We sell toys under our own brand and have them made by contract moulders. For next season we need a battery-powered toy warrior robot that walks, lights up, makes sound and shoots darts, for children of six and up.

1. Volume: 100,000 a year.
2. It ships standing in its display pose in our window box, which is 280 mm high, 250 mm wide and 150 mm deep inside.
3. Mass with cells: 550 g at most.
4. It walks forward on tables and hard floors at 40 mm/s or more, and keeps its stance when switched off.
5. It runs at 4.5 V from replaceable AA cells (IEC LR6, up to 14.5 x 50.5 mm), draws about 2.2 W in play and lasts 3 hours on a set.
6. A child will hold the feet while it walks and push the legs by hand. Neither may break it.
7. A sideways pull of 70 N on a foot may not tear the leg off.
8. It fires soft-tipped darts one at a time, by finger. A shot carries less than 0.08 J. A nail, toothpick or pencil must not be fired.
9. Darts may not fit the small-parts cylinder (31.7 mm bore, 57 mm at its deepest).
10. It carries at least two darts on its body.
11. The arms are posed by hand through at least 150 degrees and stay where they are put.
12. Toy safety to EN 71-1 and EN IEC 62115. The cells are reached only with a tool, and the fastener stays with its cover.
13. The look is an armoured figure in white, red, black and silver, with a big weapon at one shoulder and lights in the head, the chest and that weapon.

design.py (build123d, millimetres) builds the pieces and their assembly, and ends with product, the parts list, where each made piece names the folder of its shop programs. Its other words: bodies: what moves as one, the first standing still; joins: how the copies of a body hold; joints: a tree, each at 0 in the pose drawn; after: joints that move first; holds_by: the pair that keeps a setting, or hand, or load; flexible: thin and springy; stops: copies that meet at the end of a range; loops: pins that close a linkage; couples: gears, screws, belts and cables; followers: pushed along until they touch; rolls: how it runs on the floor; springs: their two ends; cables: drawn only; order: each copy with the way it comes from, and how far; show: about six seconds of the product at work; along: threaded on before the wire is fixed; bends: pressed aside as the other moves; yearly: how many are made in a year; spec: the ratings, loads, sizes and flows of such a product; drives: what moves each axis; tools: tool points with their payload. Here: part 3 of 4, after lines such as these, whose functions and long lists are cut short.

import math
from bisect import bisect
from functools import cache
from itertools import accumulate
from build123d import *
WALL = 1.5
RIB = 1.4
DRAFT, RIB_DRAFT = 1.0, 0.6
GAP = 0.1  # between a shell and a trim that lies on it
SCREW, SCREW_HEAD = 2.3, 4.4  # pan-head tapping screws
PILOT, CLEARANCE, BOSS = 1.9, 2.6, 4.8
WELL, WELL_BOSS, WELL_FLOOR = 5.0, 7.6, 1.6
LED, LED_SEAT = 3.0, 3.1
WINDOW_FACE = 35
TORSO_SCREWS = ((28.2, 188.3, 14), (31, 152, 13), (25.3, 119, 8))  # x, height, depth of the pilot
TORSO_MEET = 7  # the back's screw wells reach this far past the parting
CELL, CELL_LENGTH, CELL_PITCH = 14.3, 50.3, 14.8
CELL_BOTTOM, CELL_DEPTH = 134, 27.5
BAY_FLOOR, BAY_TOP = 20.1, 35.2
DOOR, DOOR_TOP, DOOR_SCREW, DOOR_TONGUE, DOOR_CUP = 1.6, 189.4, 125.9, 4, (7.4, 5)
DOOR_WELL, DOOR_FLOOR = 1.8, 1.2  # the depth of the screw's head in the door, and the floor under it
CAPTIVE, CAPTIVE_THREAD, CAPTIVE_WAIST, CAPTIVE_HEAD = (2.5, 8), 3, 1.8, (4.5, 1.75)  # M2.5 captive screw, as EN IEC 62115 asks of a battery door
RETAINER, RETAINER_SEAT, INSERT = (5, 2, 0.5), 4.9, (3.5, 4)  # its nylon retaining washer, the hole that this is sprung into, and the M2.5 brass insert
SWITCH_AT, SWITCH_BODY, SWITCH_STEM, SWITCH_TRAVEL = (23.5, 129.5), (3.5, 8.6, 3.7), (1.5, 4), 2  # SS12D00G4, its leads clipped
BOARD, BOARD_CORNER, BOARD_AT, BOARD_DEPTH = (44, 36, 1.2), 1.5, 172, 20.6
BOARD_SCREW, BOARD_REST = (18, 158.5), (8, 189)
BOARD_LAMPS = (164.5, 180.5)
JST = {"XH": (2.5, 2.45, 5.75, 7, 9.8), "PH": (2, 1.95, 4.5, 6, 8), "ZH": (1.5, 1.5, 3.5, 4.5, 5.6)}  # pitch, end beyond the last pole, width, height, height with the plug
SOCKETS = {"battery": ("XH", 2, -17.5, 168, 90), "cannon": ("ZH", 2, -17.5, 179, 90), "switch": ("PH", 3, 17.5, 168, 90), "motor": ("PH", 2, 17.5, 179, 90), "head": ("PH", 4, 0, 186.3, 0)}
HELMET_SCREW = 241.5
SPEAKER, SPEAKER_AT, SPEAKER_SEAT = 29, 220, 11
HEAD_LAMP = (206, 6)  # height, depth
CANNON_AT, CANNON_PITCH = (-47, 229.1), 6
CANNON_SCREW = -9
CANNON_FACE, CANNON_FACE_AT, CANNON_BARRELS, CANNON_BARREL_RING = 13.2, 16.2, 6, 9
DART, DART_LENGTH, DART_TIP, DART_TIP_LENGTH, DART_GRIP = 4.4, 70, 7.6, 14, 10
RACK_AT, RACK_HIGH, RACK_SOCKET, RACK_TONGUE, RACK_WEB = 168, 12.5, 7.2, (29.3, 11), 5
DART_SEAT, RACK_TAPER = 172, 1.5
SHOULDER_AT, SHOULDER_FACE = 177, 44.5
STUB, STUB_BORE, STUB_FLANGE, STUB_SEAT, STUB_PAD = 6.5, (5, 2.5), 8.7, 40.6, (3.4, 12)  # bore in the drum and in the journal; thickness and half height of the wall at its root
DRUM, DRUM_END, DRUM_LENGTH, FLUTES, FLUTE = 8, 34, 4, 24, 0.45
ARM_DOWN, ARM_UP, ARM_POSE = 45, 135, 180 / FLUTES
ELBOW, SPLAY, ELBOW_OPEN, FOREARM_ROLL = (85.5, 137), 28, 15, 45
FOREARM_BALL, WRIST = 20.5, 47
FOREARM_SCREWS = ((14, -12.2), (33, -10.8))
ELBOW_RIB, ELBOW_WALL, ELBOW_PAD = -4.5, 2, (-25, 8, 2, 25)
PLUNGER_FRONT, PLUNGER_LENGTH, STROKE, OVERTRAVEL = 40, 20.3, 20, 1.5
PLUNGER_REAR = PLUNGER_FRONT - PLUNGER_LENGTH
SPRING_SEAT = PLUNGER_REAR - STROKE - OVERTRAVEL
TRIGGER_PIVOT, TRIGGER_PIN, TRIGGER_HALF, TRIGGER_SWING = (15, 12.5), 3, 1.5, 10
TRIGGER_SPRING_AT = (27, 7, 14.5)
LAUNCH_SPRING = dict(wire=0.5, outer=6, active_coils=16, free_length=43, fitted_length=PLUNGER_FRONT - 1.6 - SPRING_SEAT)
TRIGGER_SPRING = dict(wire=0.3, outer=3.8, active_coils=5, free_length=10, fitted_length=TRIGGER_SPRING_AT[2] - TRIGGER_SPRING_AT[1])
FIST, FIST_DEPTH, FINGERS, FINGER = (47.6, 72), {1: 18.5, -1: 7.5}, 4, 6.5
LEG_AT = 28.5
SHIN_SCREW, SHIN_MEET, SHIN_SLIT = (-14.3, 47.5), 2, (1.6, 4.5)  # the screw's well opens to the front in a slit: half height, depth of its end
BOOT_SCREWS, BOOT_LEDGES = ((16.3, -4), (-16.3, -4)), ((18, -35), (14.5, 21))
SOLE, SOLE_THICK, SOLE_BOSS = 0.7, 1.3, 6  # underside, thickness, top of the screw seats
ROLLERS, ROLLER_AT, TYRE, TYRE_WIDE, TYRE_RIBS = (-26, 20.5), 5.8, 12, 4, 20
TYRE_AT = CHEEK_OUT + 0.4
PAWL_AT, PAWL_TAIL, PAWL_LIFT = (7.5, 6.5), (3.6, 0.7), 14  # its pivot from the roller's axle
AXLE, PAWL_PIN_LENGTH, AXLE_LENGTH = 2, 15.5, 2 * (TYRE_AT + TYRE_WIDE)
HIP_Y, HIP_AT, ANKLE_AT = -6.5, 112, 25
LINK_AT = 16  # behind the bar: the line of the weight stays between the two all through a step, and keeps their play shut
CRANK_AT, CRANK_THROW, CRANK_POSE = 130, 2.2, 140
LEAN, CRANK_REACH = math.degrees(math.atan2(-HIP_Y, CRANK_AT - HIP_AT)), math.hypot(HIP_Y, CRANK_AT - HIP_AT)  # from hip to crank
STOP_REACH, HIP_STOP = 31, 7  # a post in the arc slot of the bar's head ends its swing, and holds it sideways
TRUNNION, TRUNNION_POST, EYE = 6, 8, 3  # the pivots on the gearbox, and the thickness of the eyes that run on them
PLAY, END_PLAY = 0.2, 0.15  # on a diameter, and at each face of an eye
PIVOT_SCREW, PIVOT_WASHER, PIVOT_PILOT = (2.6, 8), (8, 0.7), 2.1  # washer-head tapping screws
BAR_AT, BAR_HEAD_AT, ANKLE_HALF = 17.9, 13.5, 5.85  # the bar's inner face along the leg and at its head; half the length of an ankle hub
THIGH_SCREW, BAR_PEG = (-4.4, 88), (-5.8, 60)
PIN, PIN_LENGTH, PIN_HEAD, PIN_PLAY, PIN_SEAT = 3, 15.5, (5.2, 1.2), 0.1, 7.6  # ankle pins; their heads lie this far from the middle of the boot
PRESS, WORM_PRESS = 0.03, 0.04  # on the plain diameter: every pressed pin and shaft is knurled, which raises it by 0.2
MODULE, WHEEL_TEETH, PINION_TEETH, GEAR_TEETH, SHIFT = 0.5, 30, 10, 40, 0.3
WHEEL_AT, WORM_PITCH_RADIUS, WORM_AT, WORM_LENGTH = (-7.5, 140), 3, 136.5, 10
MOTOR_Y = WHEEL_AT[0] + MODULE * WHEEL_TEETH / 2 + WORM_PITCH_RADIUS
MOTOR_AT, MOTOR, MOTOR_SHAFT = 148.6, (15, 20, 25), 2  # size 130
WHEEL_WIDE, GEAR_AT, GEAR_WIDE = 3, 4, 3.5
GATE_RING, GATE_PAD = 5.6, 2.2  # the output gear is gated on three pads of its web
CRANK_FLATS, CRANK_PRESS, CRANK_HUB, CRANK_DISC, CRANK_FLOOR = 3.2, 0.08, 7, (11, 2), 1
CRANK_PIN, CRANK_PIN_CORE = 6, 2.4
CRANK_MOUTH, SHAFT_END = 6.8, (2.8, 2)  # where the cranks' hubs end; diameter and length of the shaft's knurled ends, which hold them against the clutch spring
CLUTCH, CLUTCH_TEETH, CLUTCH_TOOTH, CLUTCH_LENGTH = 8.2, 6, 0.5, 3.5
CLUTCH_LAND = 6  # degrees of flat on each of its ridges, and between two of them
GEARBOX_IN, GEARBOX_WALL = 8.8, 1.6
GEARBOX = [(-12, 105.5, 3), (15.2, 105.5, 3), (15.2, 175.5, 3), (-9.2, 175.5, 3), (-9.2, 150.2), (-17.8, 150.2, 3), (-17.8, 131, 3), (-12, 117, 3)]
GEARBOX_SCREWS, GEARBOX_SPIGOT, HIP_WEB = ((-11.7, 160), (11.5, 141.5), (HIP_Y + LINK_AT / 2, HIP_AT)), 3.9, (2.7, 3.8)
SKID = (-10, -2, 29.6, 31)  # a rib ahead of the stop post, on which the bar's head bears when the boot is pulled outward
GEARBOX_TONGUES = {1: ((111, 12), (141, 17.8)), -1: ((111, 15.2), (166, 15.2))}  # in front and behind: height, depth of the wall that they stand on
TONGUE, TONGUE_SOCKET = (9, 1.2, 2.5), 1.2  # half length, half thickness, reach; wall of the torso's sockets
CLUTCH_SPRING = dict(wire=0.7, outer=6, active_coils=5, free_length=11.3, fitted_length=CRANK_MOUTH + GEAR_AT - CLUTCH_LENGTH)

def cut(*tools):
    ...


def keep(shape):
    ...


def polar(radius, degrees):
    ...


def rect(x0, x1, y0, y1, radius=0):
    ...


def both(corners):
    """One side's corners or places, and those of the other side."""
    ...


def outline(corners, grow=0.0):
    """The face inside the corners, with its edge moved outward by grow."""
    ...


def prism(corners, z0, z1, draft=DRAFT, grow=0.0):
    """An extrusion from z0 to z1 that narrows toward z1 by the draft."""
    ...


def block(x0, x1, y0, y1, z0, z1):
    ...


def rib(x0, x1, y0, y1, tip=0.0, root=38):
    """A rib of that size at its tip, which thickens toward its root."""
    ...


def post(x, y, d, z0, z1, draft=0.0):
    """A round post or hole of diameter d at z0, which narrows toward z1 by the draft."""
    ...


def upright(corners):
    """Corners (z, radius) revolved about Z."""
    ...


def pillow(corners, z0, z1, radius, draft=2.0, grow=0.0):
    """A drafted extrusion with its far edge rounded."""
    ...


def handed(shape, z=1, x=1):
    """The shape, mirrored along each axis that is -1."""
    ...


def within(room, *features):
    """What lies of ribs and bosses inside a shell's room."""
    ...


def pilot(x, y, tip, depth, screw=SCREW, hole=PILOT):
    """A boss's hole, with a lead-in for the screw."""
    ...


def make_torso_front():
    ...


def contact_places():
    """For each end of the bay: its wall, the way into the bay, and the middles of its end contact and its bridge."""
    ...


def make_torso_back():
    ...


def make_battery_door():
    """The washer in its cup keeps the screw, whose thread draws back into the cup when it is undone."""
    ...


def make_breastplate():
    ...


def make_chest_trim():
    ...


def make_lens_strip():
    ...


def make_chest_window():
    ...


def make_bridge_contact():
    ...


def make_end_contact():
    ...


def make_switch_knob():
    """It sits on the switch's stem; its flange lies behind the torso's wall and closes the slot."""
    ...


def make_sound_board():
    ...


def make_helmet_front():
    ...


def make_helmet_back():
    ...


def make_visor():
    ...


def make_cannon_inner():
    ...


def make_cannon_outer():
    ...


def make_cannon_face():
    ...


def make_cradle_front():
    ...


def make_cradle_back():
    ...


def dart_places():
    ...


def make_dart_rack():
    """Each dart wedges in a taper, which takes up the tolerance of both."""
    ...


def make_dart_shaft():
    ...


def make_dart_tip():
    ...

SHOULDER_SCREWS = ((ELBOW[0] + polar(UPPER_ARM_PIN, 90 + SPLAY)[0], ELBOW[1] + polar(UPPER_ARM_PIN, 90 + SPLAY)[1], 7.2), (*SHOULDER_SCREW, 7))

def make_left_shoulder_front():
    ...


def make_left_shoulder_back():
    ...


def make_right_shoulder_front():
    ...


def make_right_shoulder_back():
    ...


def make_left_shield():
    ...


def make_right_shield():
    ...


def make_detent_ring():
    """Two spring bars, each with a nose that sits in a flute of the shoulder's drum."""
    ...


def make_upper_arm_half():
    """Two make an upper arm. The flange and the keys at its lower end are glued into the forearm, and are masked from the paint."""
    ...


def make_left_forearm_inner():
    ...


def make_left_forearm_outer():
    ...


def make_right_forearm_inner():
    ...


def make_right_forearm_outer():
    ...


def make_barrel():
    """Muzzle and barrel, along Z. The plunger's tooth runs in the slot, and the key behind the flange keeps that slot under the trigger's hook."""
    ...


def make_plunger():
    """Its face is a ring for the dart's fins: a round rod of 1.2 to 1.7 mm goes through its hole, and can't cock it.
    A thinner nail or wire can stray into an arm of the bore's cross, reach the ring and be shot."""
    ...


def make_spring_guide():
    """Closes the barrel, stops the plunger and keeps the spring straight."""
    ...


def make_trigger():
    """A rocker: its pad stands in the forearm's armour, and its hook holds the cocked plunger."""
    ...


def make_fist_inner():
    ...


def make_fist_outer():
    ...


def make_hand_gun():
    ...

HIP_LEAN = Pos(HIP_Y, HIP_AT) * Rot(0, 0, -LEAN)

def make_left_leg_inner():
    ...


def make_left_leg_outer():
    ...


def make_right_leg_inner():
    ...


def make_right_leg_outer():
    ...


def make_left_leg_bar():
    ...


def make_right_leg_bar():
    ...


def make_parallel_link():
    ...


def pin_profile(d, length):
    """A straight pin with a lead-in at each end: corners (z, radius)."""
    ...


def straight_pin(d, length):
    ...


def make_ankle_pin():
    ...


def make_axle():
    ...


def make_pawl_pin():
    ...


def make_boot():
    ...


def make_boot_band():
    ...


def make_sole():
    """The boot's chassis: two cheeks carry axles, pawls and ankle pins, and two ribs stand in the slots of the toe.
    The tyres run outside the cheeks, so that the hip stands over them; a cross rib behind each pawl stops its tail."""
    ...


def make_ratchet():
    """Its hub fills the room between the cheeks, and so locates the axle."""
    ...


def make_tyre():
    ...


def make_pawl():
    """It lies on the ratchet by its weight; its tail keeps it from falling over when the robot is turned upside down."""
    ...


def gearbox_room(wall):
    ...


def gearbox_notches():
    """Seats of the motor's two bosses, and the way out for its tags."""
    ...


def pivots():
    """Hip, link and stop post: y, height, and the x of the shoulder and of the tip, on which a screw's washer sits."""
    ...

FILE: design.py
def gearbox_half(side):
    out, face, (long, thick, reach) = GEARBOX_IN + GEARBOX_WALL, BAR_HEAD_AT - PLAY, TONGUE
    with BuildPart() as half:
        add(pillow(GEARBOX, 0, out, 1, DRAFT))
        add([prism(rect(-way * (depth - 1.2), -way * (depth + reach), z - thick, z + thick, 0.7), 0, long, RIB_DRAFT) for way, tongues in GEARBOX_TONGUES.items() for z, depth in tongues])
        add(post(*GEARBOX_SCREWS[0], BOSS + 1.2, 0, out, DRAFT))
        cut(gearbox_room(GEARBOX_WALL))
        motor_seat = rib(MOTOR_Y - 11.5, MOTOR_Y + 11.5, MOTOR_AT + 19, MOTOR_AT + 19 + RIB) - prism(rect(MOTOR_Y - 10.1, MOTOR_Y + 10.1, MOTOR_AT, MOTOR_AT + 25), -1, MOTOR[0] / 2 + 0.1, 0.6)
        hip_rib = rib(-20, 20, HIP_AT - RIB / 2, HIP_AT + RIB / 2)
        add(within(gearbox_room(GEARBOX_WALL / 2), motor_seat, hip_rib, rib(MOTOR_Y - 4.5, 16, MOTOR_AT - 1.6, MOTOR_AT - 0.15), *(post(y, z, BOSS + 0.9, 0, 12, -DRAFT) for y, z in GEARBOX_SCREWS[1:])))
        add(post(*WHEEL_AT, 4.6, out - 1, GEARBOX_IN - 0.2 if side > 0 else WHEEL_WIDE / 2 + 0.2, 1))
        add([post(*WHEEL_AT, 5, out - 0.5, out + 2.6, 2), post(0, CRANK_AT, CRANK_HUB + 3.4, out - 0.5, face - CRANK_DISC[1] - PLAY, 2)])
        add([prism(rect(HIP_Y, HIP_Y + LINK_AT, HIP_AT + way * HIP_WEB[0], HIP_AT + way * HIP_WEB[1]), face - PLAY, out - 0.5, -DRAFT) for way in (1, -1)])
        add(HIP_LEAN * prism(rect(*SKID), BAR_HEAD_AT - END_PLAY, out - 0.5, -DRAFT))
        for y, z, shoulder, tip in pivots():
            add([post(y, z, TRUNNION_POST, shoulder, out - 0.5, -DRAFT), upright(pin_profile(TRUNNION, 2 * (tip - shoulder))).moved(Pos(y, z, shoulder))])
            cut(pilot(y, z, -tip, PIVOT_SCREW[1] + 2, PIVOT_SCREW[0], PIVOT_PILOT).mirror(Plane.XY))
        cut(post(0, CRANK_AT, CRANK_HUB + 0.15, 5, 20, -RIB_DRAFT), *gearbox_notches())
        floor = WHEEL_SHAFT_LENGTH / 2
        grip = [(0, 0), (0, AXLE / 2 + 0.2), (floor - 4.4, AXLE / 2 + 0.1), (floor - 4, (AXLE - PRESS) / 2), (floor, (AXLE - PRESS) / 2), (floor, 0)]
        cut(post(*WHEEL_AT, AXLE + 0.12, floor + 0.2, 0, -RIB_DRAFT) if side > 0 else upright(grip).moved(Pos(*WHEEL_AT)))
        cut(prism(rect(MOTOR_Y - 5.5, MOTOR_Y + 5.5, MOTOR_AT + 4, MOTOR_AT + 16, 1.5), 8, 12, 0))
        if side > 0:
            add([post(y, z, GEARBOX_SPIGOT, 0, -1, 5) for y, z in GEARBOX_SCREWS])
            cut(*(pilot(y, z, -1, 10) for y, z in GEARBOX_SCREWS))
        else:
            cut(*(post(y, z, GEARBOX_SPIGOT + 0.1, 0, 1.1, 5) + post(y, z, CLEARANCE, 12, -1, -RIB_DRAFT) for y, z in GEARBOX_SCREWS))
    return handed(half.part, side)


def make_gearbox_left():
    return gearbox_half(1)


def make_gearbox_right():
    return gearbox_half(-1)


def gear(teeth, shift, backlash, addendum=1.0):
    """The face of an involute spur gear of 20 degrees, with a tooth on +X."""
    angle, pitch = math.radians(20), MODULE * teeth / 2
    base, tip, root = pitch * math.cos(angle), pitch + MODULE * (addendum + shift), pitch - MODULE * (1.25 - shift)
    involute = lambda a: math.tan(a) - a
    thick = MODULE * (math.pi / 2 + 2 * shift * math.tan(angle)) - backlash
    half = lambda r: math.degrees(thick / (2 * pitch) + involute(angle) - involute(math.acos(min(base / r, 1))))
    radii, edges = (root, (max(root, base) + tip) / 2, tip), []
    for k in range(teeth):
        at = 360 * k / teeth
        up, down = [polar(r, at - half(r)) for r in radii], [polar(r, at + half(r)) for r in reversed(radii)]
        edges += [Edge.make_three_point_arc(*up), Edge.make_line(up[-1], down[0]), Edge.make_three_point_arc(*down), Edge.make_line(down[-1], polar(root, at + 360 / teeth - half(root)))]
    return Face(Wire(edges))


def make_worm():
    lead, tip, root = math.pi * MODULE, WORM_PITCH_RADIUS + MODULE, WORM_PITCH_RADIUS - 1.25 * MODULE
    half = lambda r: lead / 4 + 0.04 + (r - WORM_PITCH_RADIUS) * math.tan(math.radians(20))
    groove = Plane.XZ * outline([(root, -half(root)), (tip + 0.2, -half(tip + 0.2)), (tip + 0.2, half(tip + 0.2)), (root, half(root))])
    turn = Solid.sweep(groove, Wire([Edge.make_helix(lead, lead, WORM_PITCH_RADIUS)]), is_frenet=True)
    with BuildPart() as worm:
        add(upright([(0, 0), (0, root - 0.2), (0.8, tip), (WORM_LENGTH - 0.8, tip), (WORM_LENGTH, root - 0.2), (WORM_LENGTH, 0)]).rotate(Axis.Z, 37))
        for k in range(-1, int(WORM_LENGTH / lead) + 1):
            cut(turn.moved(Pos(0, 0, (k + 0.5) * lead)))
        cut(post(0, 0, MOTOR_SHAFT - WORM_PRESS, -1, WORM_LENGTH + 1))
    return worm.part


def make_worm_wheel():
    """The worm's wheel and the pinion in one."""
    with BuildPart() as wheel:
        extrude(gear(WHEEL_TEETH, 0, 0.08), WHEEL_WIDE / 2, both=True)
        add(post(0, 0, 6.8, 0, GEAR_AT - 0.5, DRAFT))
        extrude(gear(PINION_TEETH, SHIFT, 0.02, 0.9), GEARBOX_IN - 0.4, dir=(0, 0, 1))
        cut(post(0, 0, AXLE + 0.1, -3, 10))
    return wheel.part


def clutch_teeth():
    """Ridges whose greased flanks wind like a thread, flat enough to push the clutch back along the hexagon while it carries torque."""
    inner, outer, pitch = CRANK_FLATS / 2 - 0.1, CLUTCH / 2 + 1, 360 / CLUTCH_TEETH
    sector = lambda wide: outline([polar(inner, -wide / 2), polar(outer, -wide / 2), polar(outer, wide / 2), polar(inner, wide / 2)]).outer_wire()
    ridge = Solid.make_loft([sector(pitch - CLUTCH_LAND), sector(CLUTCH_LAND).moved(Pos(0, 0, -CLUTCH_TOOTH))], ruled=True) & post(0, 0, CLUTCH + 0.2, 1, -2)
    return [ridge.rotate(Axis.Z, (k + 0.5) * pitch) for k in range(CLUTCH_TEETH)]


def make_output_gear():
    """It runs free on the corners of the crank shaft, and drives the clutch by the ridges on its face."""
    with BuildPart() as wheel:
        extrude(gear(GEAR_TEETH, -SHIFT, 0.1), GEAR_WIDE, dir=(0, 0, 1))
        cut(upright([(2, 0), (2, 7.6), (GEAR_WIDE + 1, 7.7), (GEAR_WIDE + 1, 0)]))
        add([post(0, 0, 6.4, 2, CRANK_MOUTH - GEAR_AT, 1), *clutch_teeth()])
        with PolarLocations(GATE_RING, 3):
            Cylinder(GATE_PAD / 2, 2 * CLUTCH_TOOTH)
        cut(post(0, 0, CRANK_FLATS / math.cos(math.pi / 6) + 0.15, -1, 6))
    return wheel.part


def hexagon(flats):
    return [polar(flats / 2 / math.cos(math.pi / 6), 60 * k) for k in range(6)]


def make_clutch():
    with BuildPart() as clutch:
        add(post(0, 0, CLUTCH, 0, -CLUTCH_LENGTH, DRAFT))
        add(post(0, 0, CLUTCH_SPRING["outer"] + 2.1, 0.5 - CLUTCH_LENGTH, -CLUTCH_LENGTH - 1, 4) - post(0, 0, CLUTCH_SPRING["outer"] + 0.2, -CLUTCH_LENGTH, -CLUTCH_LENGTH - 2))
        cut(*clutch_teeth(), prism(hexagon(CRANK_FLATS + 0.15), -6, 1, 0))
    return clutch.part


CRANK_BACK = BAR_HEAD_AT - PLAY - CRANK_DISC[1]
SHAFT_LENGTH = 2 * (BAR_HEAD_AT - PLAY - CRANK_FLOOR)


def make_crank():
    """Its pin stands over a corner of its hexagon bore: on opposite corners of the shaft the two cranks are 180 degrees apart."""
    (across, thick), mouth = CRANK_DISC, CRANK_MOUTH - CRANK_BACK
    tip, floor, (end, long) = thick + PLAY + EYE, thick - CRANK_FLOOR, SHAFT_END
    with BuildPart() as crank:
        add(post(0, 0, across, 0, thick, DRAFT))
        add(upright([(0, 0), (0, CRANK_HUB / 2), (mouth + 0.3, CRANK_HUB / 2 - 0.04), (mouth, CRANK_HUB / 2 - 0.3), (mouth, 0)]))
        add(upright([(1, 0), (1, CRANK_PIN / 2), (tip - 0.4, CRANK_PIN / 2), (tip, CRANK_PIN / 2 - 0.4), (tip, 0)]).moved(Pos(CRANK_THROW, 0)))
        cut(post(CRANK_THROW, 0, CRANK_PIN_CORE, thick + PLAY, tip + 1, -DRAFT))
        bore = hexagon(CRANK_FLATS - CRANK_PRESS)
        cut(prism(bore, mouth, floor - long, 0), prism(bore, mouth + 0.5, mouth - 0.1, -30), post(0, 0, end - PRESS, floor - long, floor))
    return crank.part


def crank_shaft_profile():
    """The corners of its hexagon, between two round ends whose knurls pass through the clutch."""
    (end, long), corner = SHAFT_END, CRANK_FLATS / 2 / math.cos(math.pi / 6)
    step, ends = SHAFT_LENGTH / 2 - long, pin_profile(end, SHAFT_LENGTH)
    return [*ends[:3], (-step, end / 2), (0.8 - step, corner), (step - 0.8, corner), (step, end / 2), *ends[3:]]


def make_crank_shaft():
    with BuildPart() as shaft:
        add(upright(crank_shaft_profile()))
        keep(prism(hexagon(CRANK_FLATS), -SHAFT_LENGTH, SHAFT_LENGTH, 0))
    return shaft.part


WHEEL_SHAFT_LENGTH = 2 * (GEARBOX_IN + GEARBOX_WALL + 1.4)


def make_wheel_shaft():
    return straight_pin(AXLE, WHEEL_SHAFT_LENGTH)


def coil(spring):
    with BuildPart() as tube:
        with BuildSketch():
            Circle(spring["outer"] / 2)
            Circle(spring["outer"] / 2 - spring["wire"], mode=Mode.SUBTRACT)
        extrude(amount=spring["fitted_length"])
    return tube.part


def make_clutch_spring():
    return coil(CLUTCH_SPRING)


def make_launch_spring():
    return coil(LAUNCH_SPRING)


def make_trigger_spring():
    return coil(TRIGGER_SPRING)


# Bought parts

def make_screw(length):
    with BuildPart() as screw:
        add(upright([(-length, 0), (-length, 0.25), (1.84 - length, SCREW / 2), (0, SCREW / 2), (0, SCREW_HEAD / 2), (1.1, SCREW_HEAD / 2), (1.9, 1.45), (1.9, 0)]))
        cut(*cross_recess(1.9))
    return screw.part


def cross_recess(top):
    return [block(-1.1, 1.1, -0.25, 0.25, top - 1.1, top + 1), block(-0.25, 0.25, -1.1, 1.1, top - 1.1, top + 1)]


def make_pivot_screw():
    (d, length), (washer, thick) = PIVOT_SCREW, PIVOT_WASHER
    with BuildPart() as screw:
        add(upright([(-length, 0), (-length, 0.3), (2 - length, d / 2), (0, d / 2), (0, washer / 2), (thick, washer / 2), (thick, 2.4), (1.6, 2.3), (2.2, 1.5), (2.2, 0)]))
        cut(*cross_recess(2.2))
    return screw.part


def make_door_screw():
    (d, length), (head, high), waist = CAPTIVE, CAPTIVE_HEAD, CAPTIVE_WAIST / 2
    with BuildPart() as screw:
        add(upright([(-length, 0), (-length, waist), (0.35 - length, d / 2), (CAPTIVE_THREAD - length, d / 2), (CAPTIVE_THREAD - length, waist), (0, waist), (0, head / 2), (high, head / 2, 0.8), (high, 0)]))
        cut(*cross_recess(high))
    return screw.part


def ring(outside, inside, long):
    with BuildPart() as tube:
        with BuildSketch():
            Circle(outside / 2)
            Circle(inside / 2, mode=Mode.SUBTRACT)
        extrude(amount=-long)
    return tube.part


def make_door_washer():
    return ring(*RETAINER)


def make_door_insert():
    return ring(INSERT[0], CAPTIVE[0], INSERT[1])


def make_cell():
    with BuildPart() as cell:
        add([post(0, 0, CELL, 0, CELL_LENGTH - 1.2), post(0, 0, 5.1, CELL_LENGTH - 1.2, CELL_LENGTH)])
    return cell.part


def make_led():
    with BuildPart() as led:
        add(upright([(0, 0), (0, 1.9), (1, 1.9), (1, LED / 2), (5.2, LED / 2, 1.45), (5.2, 0)]))
        add([block(x - 0.25, x + 0.25, -0.25, 0.25, -3, 0) for x in (1.27, -1.27)])
    return led.part


def make_motor():
    flats, across, long = MOTOR
    with BuildPart() as motor:
        add(post(0, 0, across, 0, long) & block(-flats / 2, flats / 2, -across, across, 0, long))
        add([post(0, 0, 6, 0, -1.6), post(0, 0, 10, long, long + 2), *(block(-1, 1, y - 0.15, y + 0.15, long, long + 3.5) for y in (7.4, -7.4))])
        cut(post(0, 0, MOTOR_SHAFT + 0.06, -2, long + 1))
    return motor.part


def make_motor_shaft():
    with BuildPart() as shaft:
        add(post(0, 0, MOTOR_SHAFT, -9.5, MOTOR[2] + 0.9))
    return shaft.part


def make_speaker():
    with BuildPart() as speaker:
        add(upright([(0.8, 0), (0.3, SPEAKER / 2 - 2), (0, SPEAKER / 2 - 1.5), (0, SPEAKER / 2), (2.2, SPEAKER / 2), (3, 8), (5.5, 7.5), (5.5, 0)]))
        add(block(-4, 4, -12, -9, 2, 3.4))
    return speaker.part


def make_switch():
    deep, long, high = SWITCH_BODY
    with BuildPart() as switch:
        add(block(0, deep, -long / 2, long / 2, -high / 2, high / 2))
        add([block(-1.6, 0, y - 0.15, y + 0.15, -0.4, 0.4) for y in (-2.5, 0, 2.5)])
        cut(block(1.2, deep - 0.5, -2.2 - SWITCH_TRAVEL / 2, 2.2 + SWITCH_TRAVEL / 2, -1.45, 1.45), block(2, deep + 1, -1.8, 1.8, -0.85, 0.85))
    return switch.part


def make_switch_slider():
    half = SWITCH_STEM[0] / 2
    with BuildPart() as slider:
        add([block(1.25, SWITCH_BODY[0] - 0.55, -2.2, 2.2, -1.4, 1.4), block(2, SWITCH_BODY[0] + SWITCH_STEM[1], -half, half, -half, half)])
    return slider.part


def make_socket(name):
    series, poles, *_ = SOCKETS[name]
    pitch, end, wide, high, _ = JST[series]
    x, y = (poles - 1) * pitch / 2 + end, wide / 2
    with BuildPart() as socket:
        add(block(-x, x, -y, y, 0, high))
        cut(block(0.5 - x, x - 0.5, 0.5 - y, y - 0.5, 1.5, high + 1), block(-0.6, 0.6, 0, y + 1, 1.5, high + 1))
    return socket.part


def make_plug(name):
    series, poles, *_ = SOCKETS[name]
    pitch, end, wide, _, high = JST[series]
    x, y = (poles - 1) * pitch / 2 + end, wide / 2
    with BuildPart() as plug:
        add([block(0.49 - x, x - 0.49, 0.49 - y, y - 0.49, 1.5, high), block(-0.5, 0.5, 0, y, 1.5, high), block(-x, x, -y, y, high - 1, high)])
    return plug.part



FRONT, SIDE, FLIP = Plane.XZ.location, Plane.YZ.location, Rot(180, 0, 0)
ALONG = Plane((0, 0, 0), x_dir=(0, 0, -1), z_dir=(1, 0, 0)).location
HANDS = (1, -1)


def swung(degrees, height, y=0):
    return Pos(0, y, height) * Rot(degrees, 0, 0) * Pos(0, -y, -height)


def forearm_place(hand):
    up = Vector(-hand * polar(1, SPLAY)[1], 0, polar(1, SPLAY)[0])
    inward, ahead = Vector(-hand * up.Z, 0, hand * up.X), Vector(0, -1, 0)
    (c, s), (roll_c, roll_s) = polar(1, ELBOW_OPEN), polar(1, FOREARM_ROLL)
    return Plane((hand * ELBOW[0], 0, ELBOW[1]), x_dir=ahead * c - up * s, z_dir=((up * c + ahead * s) * roll_s + inward * roll_c) * hand).location


def spot(place, *point):
    return list((place * Pos(*point)).position)


def way(place, *direction):
    return list((place * Pos(*direction)).position - place.position)


SHOULDER_PLACE = {hand: swung(-hand * ARM_POSE, SHOULDER_AT) * FRONT for hand in HANDS}
FOREARM_PLACE = {hand: swung(-hand * ARM_POSE, SHOULDER_AT) * forearm_place(hand) for hand in HANDS}
UPPER_PLACE = {hand: SHOULDER_PLACE[hand] * Pos(hand * ELBOW[0], ELBOW[1]) * Rot(0, 0, 90 + hand * SPLAY) for hand in HANDS}
LAUNCHER = FOREARM_PLACE[-1] * ALONG
TRIGGER_SPRING_PLACE = FOREARM_PLACE[-1] * Pos(*TRIGGER_SPRING_AT[:2]) * Rot(-90, 0, 0)
CANNON_PLACE = Plane((CANNON_AT[0], 0, CANNON_AT[1]), x_dir=(0, *polar(1, 180 - CANNON_PITCH)), z_dir=(-1, 0, 0)).location
FACE_PLACE = CANNON_PLACE * ALONG * Pos(0, 0, CANNON_FACE_AT)
BOARD_PLACE = Plane((0, -BOARD_DEPTH, BOARD_AT), x_dir=(-1, 0, 0), z_dir=(0, 1, 0)).location
SOCKET_PLACE = {name: BOARD_PLACE * Pos(-x, z - BOARD_AT, BOARD[2]) * Rot(0, 0, angle) for name, (_, _, x, z, angle) in SOCKETS.items()}
DOOR_PLACE = FRONT * Pos(0, DOOR_SCREW, -BAY_TOP) * FLIP

CRANK_ANGLE = 90 - LEAN - CRANK_POSE
CRANK_PIN_AT = {hand: polar(hand * CRANK_THROW, CRANK_ANGLE) for hand in HANDS}
STRIDE = {hand: LEAN - math.degrees(math.atan2(y - HIP_Y, CRANK_AT - HIP_AT + z)) for hand, (y, z) in CRANK_PIN_AT.items()}
LEG_PLACE = {hand: swung(STRIDE[hand], HIP_AT, HIP_Y) * SIDE for hand in HANDS}
LINK_PLACE = {hand: Pos(0, LINK_AT) * LEG_PLACE[hand] * Pos(HIP_Y, 0) * Rot(0, 90 - 90 * hand, 0) for hand in HANDS}
BOOT_PLACE = {hand: Pos(spot(LEG_PLACE[hand], HIP_Y, ANKLE_AT, hand * LEG_AT)) * Pos(0, -HIP_Y, -ANKLE_AT) for hand in HANDS}
ROLLER_PLACES = [BOOT_PLACE[hand] * SIDE * Pos(y, ROLLER_AT) for hand in HANDS for y in ROLLERS]
CRANK_PLACE = SIDE * Pos(0, CRANK_AT) * Rot(0, 0, CRANK_ANGLE)
MESH_LINE = math.degrees(math.atan2(WHEEL_AT[1] - CRANK_AT, WHEEL_AT[0]))
WHEEL_ANGLE = MESH_LINE + 180 + 180 / PINION_TEETH - GEAR_TEETH / PINION_TEETH * (CRANK_ANGLE - MESH_LINE)
WHEEL_GAP = math.radians(WHEEL_ANGLE % (360 / WHEEL_TEETH) - 180 / WHEEL_TEETH) * MODULE * WHEEL_TEETH / 2
WORM_ANGLE = 270 - 360 * (WHEEL_AT[1] - WORM_AT + WHEEL_GAP) / (math.pi * MODULE)
CONTACT_PLACES = [[Pos(x, BAY_FLOOR, wall) * Rot(0, 90 - 90 * into, 0) for x in (end, bridge)] for wall, into, end, bridge in contact_places()]

CELL_PLACES = [Pos(k * CELL_PITCH, CELL_DEPTH, CELL_BOTTOM) * (Pos() if k else Pos(0, 0, CELL_LENGTH) * FLIP) for k in (-1, 0, 1)]
SCREW_PLACES = {
    "torso": [FRONT * Pos(x, z, TORSO_MEET - WELL_FLOOR) * FLIP for x, z, _ in both(TORSO_SCREWS)],
    "board": [BOARD_PLACE * Pos(x, z - BOARD_AT, BOARD[2]) for x, z in both([BOARD_SCREW])],
    "helmet": [FRONT * Pos(0, HELMET_SCREW, 2 - WELL_FLOOR) * FLIP],
    "cannon": [CANNON_PLACE * Pos(CANNON_SCREW, 2, 2 - WELL_FLOOR) * FLIP],
    **{("shoulder", hand): [SHOULDER_PLACE[hand] * Pos(hand * x, z, meet - WELL_FLOOR) * FLIP for x, z, meet in SHOULDER_SCREWS] for hand in HANDS},
    **{("forearm", hand): [FOREARM_PLACE[hand] * Pos(x, y, -hand * WELL_FLOOR) * Rot(90 + 90 * hand, 0, 0) for x, y in FOREARM_SCREWS] for hand in HANDS},
    **{("leg", hand): [LEG_PLACE[hand] * Pos(*at, hand * (x - WELL_FLOOR)) * Rot(90 + 90 * hand, 0, 0) for at, x in ((SHIN_SCREW, LEG_AT - SHIN_MEET), (THIGH_SCREW, BAR_AT))] for hand in HANDS},
    **{("boot", hand): [BOOT_PLACE[hand] * Pos(x, y, SOLE_BOSS - WELL_FLOOR) * FLIP for x, y in BOOT_SCREWS] for hand in HANDS}}

if __name__ == "__main__":
    screw, gearbox_screw, pivot_screw, cell, led = make_screw(8), make_screw(16), make_pivot_screw(), make_cell(), make_led()
    end_contact, bridge_contact = make_end_contact(), make_bridge_contact()
    dart_shaft, dart_tip, upper_arm_half, detent_ring = make_dart_shaft(), make_dart_tip(), make_upper_arm_half(), make_detent_ring()
    crank, parallel_link, ankle_pin = make_crank(), make_parallel_link(), make_ankle_pin()
    boot, boot_band, sole = make_boot(), make_boot_band(), make_sole()
    axle, ratchet, tyre, pawl, pawl_pin = make_axle(), make_ratchet(), make_tyre(), make_pawl(), make_pawl_pin()
    assembly = Compound(children=[
        FRONT * make_torso_front(),  # Torso front-1
        FRONT * make_torso_back(),  # Torso back-1
        FRONT * make_breastplate(),  # Breastplate-1
        FRONT * make_chest_trim(),  # Chest trim-1
        FRONT * make_lens_strip(),  # Lens strip-1
        FRONT * Pos(0, 0, WINDOW_FACE - WALL) * make_chest_window(),  # Chest window-1
        FRONT * Pos(0, 0, -BAY_TOP) * make_battery_door(),  # Battery door-1
        DOOR_PLACE * Pos(0, 0, DOOR - DOOR_WELL) * make_door_screw(),  # Door screw-1
        DOOR_PLACE * Pos(0, 0, DOOR - DOOR_WELL - DOOR_FLOOR) * make_door_washer(),  # Door washer-1
        DOOR_PLACE * Pos(0, 0, -DOOR_CUP[1]) * make_door_insert(),  # Door insert-1
        *[end * end_contact for end, _ in CONTACT_PLACES],  # End contact
        *[bridge * bridge_contact for _, bridge in CONTACT_PLACES],  # Bridge contact
        *[place * cell for place in CELL_PLACES],  # Cell
        BOARD_PLACE * make_sound_board(),  # Sound board-1
        SOCKET_PLACE["battery"] * make_socket("battery"),  # Battery socket-1
        SOCKET_PLACE["battery"] * make_plug("battery"),  # Battery plug-1
        SOCKET_PLACE["cannon"] * make_socket("cannon"),  # Cannon socket-1
        SOCKET_PLACE["cannon"] * make_plug("cannon"),  # Cannon plug-1
        SOCKET_PLACE["switch"] * make_socket("switch"),  # Switch socket-1
        SOCKET_PLACE["switch"] * make_plug("switch"),  # Switch plug-1
        SOCKET_PLACE["motor"] * make_socket("motor"),  # Motor socket-1
        SOCKET_PLACE["motor"] * make_plug("motor"),  # Motor plug-1
        SOCKET_PLACE["head"] * make_socket("head"),  # Head socket-1
        SOCKET_PLACE["head"] * make_plug("head"),  # Head plug-1
        *[FRONT * Pos(0, z, BOARD_DEPTH) * led for z in BOARD_LAMPS],  # LED
        Pos(0, -HEAD_LAMP[1], HEAD_LAMP[0]) * led,  # LED-3
        FACE_PLACE * Pos(0, 0, 1) * led,  # LED-4
        Pos(SWITCH_AT[0], 0, SWITCH_AT[1]) * make_switch(),  # Switch-1
        Pos(SWITCH_AT[0], -SWITCH_TRAVEL / 2, SWITCH_AT[1]) * make_switch_slider(),  # Switch slider-1
        SIDE * Pos(-SWITCH_TRAVEL / 2, SWITCH_AT[1], SWITCH_AT[0] + SWITCH_BODY[0] + GAP) * make_switch_knob(),  # Switch knob-1
        FRONT * make_helmet_front(),  # Helmet front-1
        FRONT * make_helmet_back(),  # Helmet back-1
        FRONT * make_visor(),  # Visor-1
        FRONT * Pos(0, SPEAKER_AT, -SPEAKER_SEAT) * make_speaker(),  # Speaker-1
        FRONT * make_cradle_front(),  # Cradle front-1
        FRONT * make_cradle_back(),  # Cradle back-1
        CANNON_PLACE * make_cannon_inner(),  # Cannon inner-1
        CANNON_PLACE * make_cannon_outer(),  # Cannon outer-1
        FACE_PLACE * make_cannon_face(),  # Cannon face-1
        Pos(0, 0, RACK_AT) * make_dart_rack(),  # Dart rack-1
        *[Pos(x, y, DART_SEAT) * Rot(0, -90, 0) * dart_shaft for x, y in dart_places()],  # Dart shaft
        *[Pos(x, y, DART_SEAT + DART_LENGTH - DART_TIP_LENGTH) * dart_tip for x, y in dart_places()],  # Dart tip
        SHOULDER_PLACE[1] * make_left_shoulder_front(),  # Left shoulder front-1
        SHOULDER_PLACE[1] * make_left_shoulder_back(),  # Left shoulder back-1
        SHOULDER_PLACE[1] * make_left_shield(),  # Left shield-1
        SHOULDER_PLACE[-1] * make_right_shoulder_front(),  # Right shoulder front-1
        SHOULDER_PLACE[-1] * make_right_shoulder_back(),  # Right shoulder back-1
        SHOULDER_PLACE[-1] * make_right_shield(),  # Right shield-1
        *[SIDE * Pos(0, SHOULDER_AT, hand * (DRUM_END + 0.2)) * Rot(90 - 90 * hand, 0, 0) * detent_ring for hand in HANDS],  # Detent ring
        *[UPPER_PLACE[hand] * Rot(turn, 0, 0) * upper_arm_half for hand in HANDS for turn in (0, 180)],  # Upper arm half
        FOREARM_PLACE[1] * make_left_forearm_inner(),  # Left forearm inner-1
        FOREARM_PLACE[1] * make_left_forearm_outer(),  # Left forearm outer-1
        FOREARM_PLACE[1] * make_fist_inner(),  # Fist inner-1
        FOREARM_PLACE[1] * make_fist_outer(),  # Fist outer-1
        FOREARM_PLACE[1] * Pos(0, 0, -FIST_DEPTH[-1]) * make_hand_gun(),  # Hand gun-1
        FOREARM_PLACE[-1] * make_right_forearm_inner(),  # Right forearm inner-1
        FOREARM_PLACE[-1] * make_right_forearm_outer(),  # Right forearm outer-1
        LAUNCHER * make_barrel(),  # Barrel-1
        LAUNCHER * Pos(0, 0, PLUNGER_REAR) * make_plunger(),  # Plunger-1
        LAUNCHER * Pos(0, 0, SPRING_SEAT) * make_launch_spring(),  # Launch spring-1
        LAUNCHER * Pos(0, 0, ELBOW_RIB) * make_spring_guide(),  # Spring guide-1
        FOREARM_PLACE[-1] * make_trigger(),  # Trigger-1
        TRIGGER_SPRING_PLACE * make_trigger_spring(),  # Trigger spring-1
        SIDE * make_gearbox_left(),  # Gearbox left-1
        SIDE * make_gearbox_right(),  # Gearbox right-1
        Pos(0, MOTOR_Y, MOTOR_AT) * make_motor(),  # Motor-1
        Pos(0, MOTOR_Y, MOTOR_AT) * make_motor_shaft(),  # Motor shaft-1
        Pos(0, MOTOR_Y, WORM_AT) * Rot(0, 0, WORM_ANGLE) * make_worm(),  # Worm-1
        SIDE * Pos(*WHEEL_AT) * Rot(0, 0, WHEEL_ANGLE) * make_worm_wheel(),  # Worm wheel-1
        SIDE * Pos(*WHEEL_AT) * make_wheel_shaft(),  # Wheel shaft-1
        CRANK_PLACE * Pos(0, 0, GEAR_AT) * make_output_gear(),  # Output gear-1
        CRANK_PLACE * Pos(0, 0, GEAR_AT) * make_clutch(),  # Clutch-1
        CRANK_PLACE * Pos(0, 0, -CRANK_MOUTH) * make_clutch_spring(),  # Clutch spring-1
        CRANK_PLACE * make_crank_shaft(),  # Crank shaft-1
        *[CRANK_PLACE * Rot(0, 90 - 90 * hand, 0) * Pos(0, 0, CRANK_BACK) * crank for hand in HANDS],  # Crank
        LEG_PLACE[1] * make_left_leg_bar(),  # Left leg bar-1
        LEG_PLACE[-1] * make_right_leg_bar(),  # Right leg bar-1
        *[LINK_PLACE[hand] * parallel_link for hand in HANDS],  # Parallel link
        *[SIDE * Pos(y, z, hand * tip) * Rot(90 - 90 * hand, 0, 0) * pivot_screw for hand in HANDS for y, z, _, tip in pivots()],  # Pivot screw
        LEG_PLACE[1] * Pos(0, 0, LEG_AT) * make_left_leg_inner(),  # Left leg inner-1
        LEG_PLACE[1] * Pos(0, 0, LEG_AT) * make_left_leg_outer(),  # Left leg outer-1
        LEG_PLACE[-1] * Pos(0, 0, -LEG_AT) * make_right_leg_inner(),  # Right leg inner-1
        LEG_PLACE[-1] * Pos(0, 0, -LEG_AT) * make_right_leg_outer(),  # Right leg outer-1
        *[BOOT_PLACE[hand] * boot for hand in HANDS],  # Boot
        *[BOOT_PLACE[hand] * boot_band for hand in HANDS],  # Boot band
        *[BOOT_PLACE[hand] * sole for hand in HANDS],  # Sole
        *[BOOT_PLACE[hand] * SIDE * Pos(HIP_Y + y, ANKLE_AT, -hand * PIN_SEAT) * Rot(90 + 90 * hand, 0, 0) * ankle_pin for hand in HANDS for y in (0, LINK_AT)],  # Ankle pin
        *[place * axle for place in ROLLER_PLACES],  # Axle
        *[place * ratchet for place in ROLLER_PLACES],  # Ratchet
        *[place * Pos(0, 0, z) * tyre for z in (TYRE_AT, -TYRE_AT - TYRE_WIDE) for place in ROLLER_PLACES],  # Tyre
        *[place * Pos(*PAWL_AT) * pawl for place in ROLLER_PLACES],  # Pawl
        *[place * Pos(*PAWL_AT) * pawl_pin for place in ROLLER_PLACES],  # Pawl pin
        *[place * screw for places in SCREW_PLACES.values() for place in places],  # Screw
        *[SIDE * Pos(y, z, -GEARBOX_IN - GEARBOX_WALL) * FLIP * gearbox_screw for y, z in GEARBOX_SCREWS],  # Gearbox screw
    ])


def copies(name, *numbers):
    return [f"{name}-{k}" for k in numbers]


def screws(*where):
    listed = [key for key, places in SCREW_PLACES.items() for _ in places]
    return [f"Screw-{k}" for k, key in enumerate(listed, 1) if key in where]


def made(material, finish, *names, **more):
    return {name: {"folder": name.lower().replace(" ", "_"), "material": material, "finish": finish, **more} for name in names}


def put(names, direction=None, travel=30):
    return {"put": [names] if isinstance(names, str) else names, **({"from": list(direction), "travel": travel} if direction else {})}


def group(name, *steps):
    return {"group": name, "steps": list(steps)}


def hinge(name, on, moves, at, axis=(1, 0, 0), **more):
    return {"name": name, "type": "hinge", "on": on, "moves": moves, "at": list(at), "axis": list(axis), **more}


def lead(colour, start, *points):
    """A stranded wire of 28 AWG that leaves its first point along start; a point of six numbers has its direction."""
    spots = [Vector(*p[:3]) for p in points]
    ways = [start, *(p[3:] or (b - at).normalized() + (at - a).normalized() for p, a, at, b in zip(points[1:], spots, spots[1:], [*spots[2:], None]))]
    return {"d": 0.9, "finish": colour + " plastic", "through": [["torso", list(p), list(Vector(*w).normalized())] for p, w in zip(spots, ways)]}


def pole(socket, way):
    """Where a lead leaves its plug, that many half pitches from the middle."""
    pitch, *_, high = JST[SOCKETS[socket][0]]
    return spot(SOCKET_PLACE[socket], way * pitch / 2, 0, high)


def connectors(kind):
    return [f"{name.title()} {kind}-1" for name in SOCKETS]


def jst(name, grams):
    return {"bought": "JST " + name, "finish": "white plastic", "material": "PA6", "grams": grams}


LEFT, RIGHT, BACK, AHEAD, UP, DOWN = (1, 0, 0), (-1, 0, 0), (0, 1, 0), (0, -1, 0), (0, 0, 1), (0, 0, -1)
NAMED = {1: ("Left", "left", 1), -1: ("Right", "right", 2)}
WHITE, BLACK, RED, SILVER, SMOKE = "#ecedee plastic", "#141518 plastic", "#b8141f plastic", "#b9c0c6 paint", "#15161a plastic"
MOTOR_NAME, SWITCH_NAME = "DC motor size 130 with knurled shaft, 4.5 V 9000 rpm 0.8 mN m", "slide switch SS12D00G4, 0.5 A"


def leg_steps(hand):
    Side, side, k = NAMED[hand]
    out, inward, wheels = (hand, 0, 0), (-hand, 0, 0), (2 * k - 1, 2 * k)
    over_the_bar = [[0, 0, 24], [-hand * 6, -BOOT_PLACE[hand].position.Y, 38], [0, 0, 32], [0, 10, 60]]
    return [group(f"{side} boot", put(f"Boot-{k}"), put(f"Boot band-{k}", UP)),
            group(f"{side} leg", put(f"Sole-{k}"), put(copies("Ratchet", *wheels), UP), put(copies("Tyre", *wheels, *(n + 4 for n in wheels)), UP), put(copies("Axle", *wheels), LEFT, 40),
                  put(copies("Pawl", *wheels), UP), put(copies("Pawl pin", *wheels), LEFT),
                  put([f"{Side} leg bar-1", f"Parallel link-{k}"], UP), put(copies("Ankle pin", *wheels), inward),
                  {"put": [f"@{side} boot"], "path": over_the_bar}, put(screws(("boot", hand)), DOWN, 15),
                  put(f"{Side} leg outer-1", out, 45), put(f"{Side} leg inner-1", inward, 35), put(screws(("leg", hand)), inward))]


def arm_steps(hand):
    Side, side, k = NAMED[hand]
    inner, outer = way(FOREARM_PLACE[hand], 0, 0, hand), way(FOREARM_PLACE[hand], 0, 0, -hand)
    front, back, rear = way(SHOULDER_PLACE[hand], 0, 0, 1), way(SHOULDER_PLACE[hand], 0, 0, -1), way(LAUNCHER, 0, 0, -1)
    if hand > 0:
        groups = [group("fist", put("Fist inner-1"), put("Fist outer-1", outer))]
        held = [put("@fist", inner, 40)]
    else:
        groups = [group("launcher", put("Barrel-1"), put("Plunger-1", rear, 50), put("Launch spring-1", rear, 50), put("Spring guide-1", rear)),
                  group("trigger", put("Trigger-1"), put("Trigger spring-1", way(TRIGGER_SPRING_PLACE, 0, 0, -1), 12))]
        held = [put("@launcher", inner, 40), put("@trigger", inner)]
    return [*groups, group(f"{side} upper arm", put(f"Upper arm half-{2 * k - 1}"), put(f"Upper arm half-{2 * k}", back)),
            group(f"{side} elbow", put(f"{Side} forearm inner-1"), put(f"@{side} upper arm", way(UPPER_PLACE[hand], -1, 0, 0), 75)),
            group(f"{side} forearm", put(f"{Side} forearm outer-1"), *held, put(f"@{side} elbow", inner, 50), put(screws(("forearm", hand)), outer),
                  *([put("Hand gun-1", outer)] if hand > 0 else [])),
            group(f"{side} arm", put(f"{Side} shoulder front-1"), put(f"{Side} shield-1", front), put(f"@{side} forearm", back, 90),
                  put(f"{Side} shoulder back-1", back, 40), put(screws(("shoulder", hand)), back), put(f"Detent ring-{k}", (-hand, 0, 0), 12))]


def limb_bodies(hand):
    Side, side, k = NAMED[hand]
    wheels = (2 * k - 1, 2 * k)
    hands = ["Fist inner-1", "Fist outer-1", "Hand gun-1"] if hand > 0 else ["Barrel-1", "Spring guide-1", "Launch spring-1", "Trigger spring-1"]
    return {f"{side} arm": [*(f"{Side} {part}-1" for part in ("shoulder front", "shoulder back", "shield", "forearm inner", "forearm outer")),
                            *copies("Upper arm half", *wheels), *screws(("shoulder", hand), ("forearm", hand)), *hands],
            f"{side} leg": [f"{Side} leg bar-1", f"{Side} leg inner-1", f"{Side} leg outer-1", *screws(("leg", hand))],
            f"{side} link": [f"Parallel link-{k}"],
            f"{side} boot": [f"Sole-{k}", f"Boot-{k}", f"Boot band-{k}", *copies("Ankle pin", *wheels), *copies("Pawl pin", *wheels), *screws(("boot", hand))],
            **{f"roller {n}": [f"Axle-{n}", f"Ratchet-{n}", *copies("Tyre", n, n + 4)] for n in wheels}, **{f"pawl {n}": [f"Pawl-{n}"] for n in wheels}}


def limb_joints(hand):
    Side, side, k = NAMED[hand]
    x, swing, wheels = hand * (BAR_AT + EYE / 2), [-HIP_STOP - STRIDE[hand], HIP_STOP - STRIDE[hand]], (2 * k - 1, 2 * k)
    return [hinge(f"{side} shoulder", "torso", f"{side} arm", (hand * STUB_SEAT, 0, SHOULDER_AT), RIGHT, range=[-ARM_DOWN - hand * ARM_POSE, ARM_UP - hand * ARM_POSE],
                  holds_by=[f"Detent ring-{k}", f"{Side} shoulder front-1"]),
            hinge(f"{side} hip", "torso", f"{side} leg", (x, HIP_Y, HIP_AT), range=swing),
            hinge(f"{side} link", "torso", f"{side} link", (x, HIP_Y + LINK_AT, HIP_AT), range=swing),
            hinge(f"{side} ankle", f"{side} leg", f"{side} boot", spot(LEG_PLACE[hand], HIP_Y, ANKLE_AT, hand * LEG_AT), RIGHT, range=swing),
            *(hinge(f"roller {n}", f"{side} boot", f"roller {n}", ROLLER_PLACES[n - 1].position) for n in wheels),  # the pawls let them turn forward only
            *(hinge(f"pawl {n}", f"{side} boot", f"pawl {n}", spot(ROLLER_PLACES[n - 1], *PAWL_AT), RIGHT, range=[-1, PAWL_LIFT]) for n in wheels)]


def limb_loops(hand):
    side, x, (y, z) = NAMED[hand][1], hand * (BAR_HEAD_AT + EYE / 2), CRANK_PIN_AT[hand]
    return [{"between": [f"{side} leg", "crank"], "type": "slot", "at": [x, y, CRANK_AT + z], "axis": LEFT, "along": way(LEG_PLACE[hand] * HIP_LEAN, 0, 1, 0)},
            {"between": [f"{side} link", f"{side} boot"], "at": spot(LINK_PLACE[hand], 0, ANKLE_AT, LEG_AT), "axis": LEFT}]


product = {
    "name": "Robot Warrior dart-shooting toy robot",
    "yearly": 100000,
    "pieces": {
        **made("ABS", WHITE, "Torso front", "Torso back", "Battery door", "Helmet front", "Helmet back", "Cradle front", "Cradle back", "Dart rack", "Fist inner", "Fist outer", "Boot",
               *(f"{Side} {part}" for Side in ("Left", "Right") for part in ("shoulder front", "shoulder back", "forearm inner", "forearm outer", "leg inner", "leg outer"))),
        **made("ABS", SILVER, "Breastplate", "Upper arm half"),
        **made("ABS", RED, "Chest trim", "Boot band", "Sole", "Switch knob"),
        **made("ABS", BLACK, "Cannon inner", "Cannon outer", "Cannon face", "Left shield", "Right shield", "Hand gun", "Barrel", "Gearbox left", "Gearbox right"),
        **made("PA6-GF30", BLACK, "Left leg bar", "Right leg bar", "Parallel link"),
        **made("PC", SMOKE, "Visor", "Chest window"),
        **made("PC", "#a80f22 plastic", "Lens strip"),
        **made("PP", "#3a3c42 plastic", "Dart shaft"),
        **made("TPE", "#2c2e33 plastic", "Dart tip", "Tyre"),
        **made("acetal (POM)", "#f2f0e6 plastic", "Worm", "Output gear", "Crank", "Ratchet", "Plunger", "Spring guide"),
        **made("acetal (POM)", "#f2f0e6 plastic", "Detent ring", flexible=True),
        **made("acetal (POM)", "#2c2e33 plastic", "Trigger", "Pawl"),
        **made("PA6", "#e6e0cc plastic", "Worm wheel", "Clutch"),
        **made("cold-heading steel C10C", "nickel", "Ankle pin", "Axle", "Pawl pin", "Wheel shaft", "Crank shaft"),
        **made("spring steel", "steel", "Clutch spring", "Launch spring", "Trigger spring"),
        **made("stainless spring steel 301", "nickel", "End contact", "Bridge contact", flexible=True),
        **made("FR4", "green", "Sound board"),
        "Screw": {"bought": "TAPPING 2.3x8"},
        "Gearbox screw": {"bought": "TAPPING 2.3x16"},
        "Pivot screw": {"bought": "washer-head tapping screw for plastics PWB 2.6x8, washer 8", "finish": "zinc steel", "material": "steel", "grams": 0.6,
                        "threads": [{"male": True, "d": PIVOT_SCREW[0], "pitch": -1.1, "from": [0, 0, 0], "to": [0, 0, -PIVOT_SCREW[1]]}]},
        "Door screw": {"bought": "captive pan-head screw M2.5x8, thread 3 long", "finish": "zinc steel", "material": "steel", "grams": 0.4,
                       "threads": [{"male": True, "d": CAPTIVE[0], "pitch": 0.45, "from": [0, 0, CAPTIVE_THREAD - CAPTIVE[1]], "to": [0, 0, -CAPTIVE[1]]}]},
        "Door washer": {"bought": "nylon retaining washer for M2.5 captive screws", "finish": "white plastic", "material": "PA6", "grams": 0.01, "flexible": True},
        "Door insert": {"bought": "INSERT M2.5x4"},
        "Cell": {"bought": "CELL AA", "grams": 23},
        "LED": {"bought": "LED lamp 3 mm, 20 mA", "finish": "clear", "material": "acrylic", "grams": 0.1},
        "Motor": {"bought": MOTOR_NAME, "finish": "zinc steel", "material": "steel", "grams": 14},
        "Motor shaft": {"bought": MOTOR_NAME, "finish": "steel", "material": "steel", "grams": 0.8},
        "Speaker": {"bought": "speaker 29 mm, 8 ohm 0.5 W", "finish": "black plastic", "material": "steel", "grams": 6},
        "Switch": {"bought": SWITCH_NAME, "finish": "nickel", "material": "steel", "grams": 0.3},
        "Switch slider": {"bought": SWITCH_NAME, "finish": "black plastic", "material": "PA6", "grams": 0.1},
        "Battery socket": jst("XH header B2B-XH-A, 3 A", 0.2), "Battery plug": jst("XH plug XHP-2, 3 A", 0.2),
        "Cannon socket": jst("ZH header B2B-ZR, 1 A", 0.05), "Cannon plug": jst("ZH plug ZHR-2, 1 A", 0.05),
        "Switch socket": jst("PH header B3B-PH-K, 2 A", 0.15), "Switch plug": jst("PH plug PHR-3, 2 A", 0.15),
        "Motor socket": jst("PH header B2B-PH-K, 2 A", 0.1), "Motor plug": jst("PH plug PHR-2, 2 A", 0.1),
        "Head socket": jst("PH header B4B-PH-K, 2 A", 0.2), "Head plug": jst("PH plug PHR-4, 2 A", 0.2)},
    "bodies": {
        "torso": ["Torso front-1"], **limb_bodies(1), **limb_bodies(-1),
        "rotor": ["Motor shaft-1", "Worm-1"], "worm wheel": ["Worm wheel-1"],
        "crank": ["Crank shaft-1", "Crank-1", "Crank-2", "Output gear-1", "Clutch-1", "Clutch spring-1"],
        "plunger": ["Plunger-1"], "trigger": ["Trigger-1"], "slider": ["Switch slider-1", "Switch knob-1"]},
    "joins": [
        *([name + "-1", "Torso front-1", "glue"] for name in ("Breastplate", "Chest trim", "Lens strip", "Chest window")),
        ["Visor-1", "Helmet front-1", "glue"], ["Speaker-1", "Helmet back-1", "glue"], ["LED-3", "Helmet front-1", "glue"], ["LED-4", "Cannon face-1", "glue"],
        *([name, "Sound board-1", "solder"] for name in (*copies("LED", 1, 2), *connectors("socket"))),
        *([plug, socket, "press"] for plug, socket in zip(connectors("plug"), connectors("socket"))),  # friction locks that pull out by hand
        ["Door insert-1", "Torso back-1", "press"], ["Door washer-1", "Battery door-1", "press"],
        ["Dart rack-1", "Torso back-1", "glue"], ["Switch knob-1", "Switch slider-1", "press"],
        *([f"Dart shaft-{k}", "Dart rack-1", "press"] for k in (1, 2, 3)),  # the darts only wedge in the rack, and come out by hand to be fired
        *([f"Dart tip-{k}", f"Dart shaft-{k}", "overmould"] for k in (1, 2, 3)),
        ["Left shield-1", "Left shoulder front-1", "glue"], ["Right shield-1", "Right shoulder front-1", "glue"],
        *(join for Side, _, k in NAMED.values() for join in ([*copies("Upper arm half", 2 * k - 1, 2 * k), "glue"], *([half, f"{Side} forearm inner-1", "glue"] for half in copies("Upper arm half", 2 * k - 1, 2 * k)))),
        ["Fist inner-1", "Fist outer-1", "glue"], ["Hand gun-1", "Fist outer-1", "glue"], ["Cradle front-1", "Cradle back-1", "glue"], ["Cannon outer-1", "Cradle front-1", "glue"],
        ["Worm-1", "Motor shaft-1", "press"], ["Wheel shaft-1", "Gearbox right-1", "press"], *([f"Crank-{k}", "Crank shaft-1", "press"] for k in (1, 2)),
        *([f"Boot band-{k}", f"Boot-{k}", "glue"] for k in (1, 2)),
        *([f"{pin}-{n}", f"Sole-{(n + 1) // 2}", "press"] for n in (1, 2, 3, 4) for pin in ("Ankle pin", "Pawl pin")),
        *([wheel, f"Axle-{n}", "press"] for n in (1, 2, 3, 4) for wheel in (f"Ratchet-{n}", *copies("Tyre", n, n + 4)))],
    "joints": [
        hinge("crank", "torso", "crank", (0, 0, CRANK_AT)),
        hinge("worm wheel", "torso", "worm wheel", (0, *WHEEL_AT)),
        hinge("rotor", "torso", "rotor", (0, MOTOR_Y, MOTOR_AT), UP),
        *limb_joints(1), *limb_joints(-1),
        hinge("trigger", "right arm", "trigger", spot(FOREARM_PLACE[-1], *TRIGGER_PIVOT), way(FOREARM_PLACE[-1], 0, 0, -1), range=[0, TRIGGER_SWING]),
        {"name": "plunger", "type": "slide", "on": "right arm", "moves": "plunger", "at": spot(LAUNCHER, 0, 0, PLUNGER_FRONT), "axis": way(LAUNCHER, 0, 0, -1),
         "range": [0, STROKE + OVERTRAVEL], "after": {"trigger": TRIGGER_SWING}},
        {"name": "switch", "type": "slide", "on": "torso", "moves": "slider", "at": [SWITCH_AT[0] + 2, 0, SWITCH_AT[1]], "axis": BACK, "range": [0, SWITCH_TRAVEL], "holds_by": ["Switch-1", "Switch slider-1"]}],
    "drives": [{"joint": "rotor", "by": ["Motor-1", "Motor shaft-1"], "rated": 0.0008, "peak": 0.003, "speed": 54000, "brake": False}],
    "tools": [{"on": "Barrel-1", "at": spot(LAUNCHER, 0, 0, WRIST + 6), "payload_kg": 0.002}],
    "couples": [{"follows": "worm wheel", "drive": "rotor", "ratio": -1 / WHEEL_TEETH, "between": ["Worm wheel-1", "Worm-1"]},
                {"follows": "crank", "drive": "worm wheel", "ratio": -PINION_TEETH / GEAR_TEETH, "between": ["Output gear-1", "Worm wheel-1"]}],
    "loops": [*limb_loops(1), *limb_loops(-1)],
    "followers": [{"joint": f"pawl {n}", "between": [f"Pawl-{n}", f"Ratchet-{n}"], "toward": -1} for n in (1, 2, 3, 4)],
    "rolls": {"along": AHEAD, "wheels": [[f"roller {n}", *copies("Tyre", n, n + 4)] for n in (1, 2, 3, 4)]},
    "stops": [*({"joint": f"{side} shoulder", "at": at - hand * ARM_POSE, "between": [f"{Side} shoulder back-1", f"Torso {half}-1"]}
                for hand, (Side, side, _) in NAMED.items() for at, half in ((-ARM_DOWN, "back"), (ARM_UP, "front"))),
              *({"joint": f"{side} hip", "at": at - STRIDE[hand], "between": [f"{Side} leg bar-1", f"Gearbox {side}-1"]} for hand, (Side, side, _) in NAMED.items() for at in (-HIP_STOP, HIP_STOP)),
              {"joint": "plunger", "at": 0, "between": ["Plunger-1", "Barrel-1"]}, {"joint": "plunger", "at": STROKE + OVERTRAVEL, "between": ["Plunger-1", "Spring guide-1"]},
              *({"joint": "trigger", "at": at, "between": ["Trigger-1", "Barrel-1"]} for at in (0, TRIGGER_SWING)),
              *({"joint": f"pawl {n}", "at": PAWL_LIFT, "between": [f"Pawl-{n}", f"Sole-{(n + 1) // 2}"]} for n in (1, 2, 3, 4))],
    "bends": [[f"Detent ring-{k}", f"{Side} shoulder {half}-1"] for Side, _, k in NAMED.values() for half in ("front", "back")],
    "springs": [{"copy": "Launch spring-1", "from": ["right arm", spot(LAUNCHER, 0, 0, SPRING_SEAT)], "to": ["plunger", spot(LAUNCHER, 0, 0, SPRING_SEAT + LAUNCH_SPRING["fitted_length"])]},
                {"copy": "Trigger spring-1", "from": ["right arm", spot(TRIGGER_SPRING_PLACE, 0, 0, 0)], "to": ["trigger", spot(TRIGGER_SPRING_PLACE, 0, 0, TRIGGER_SPRING["fitted_length"])]}],
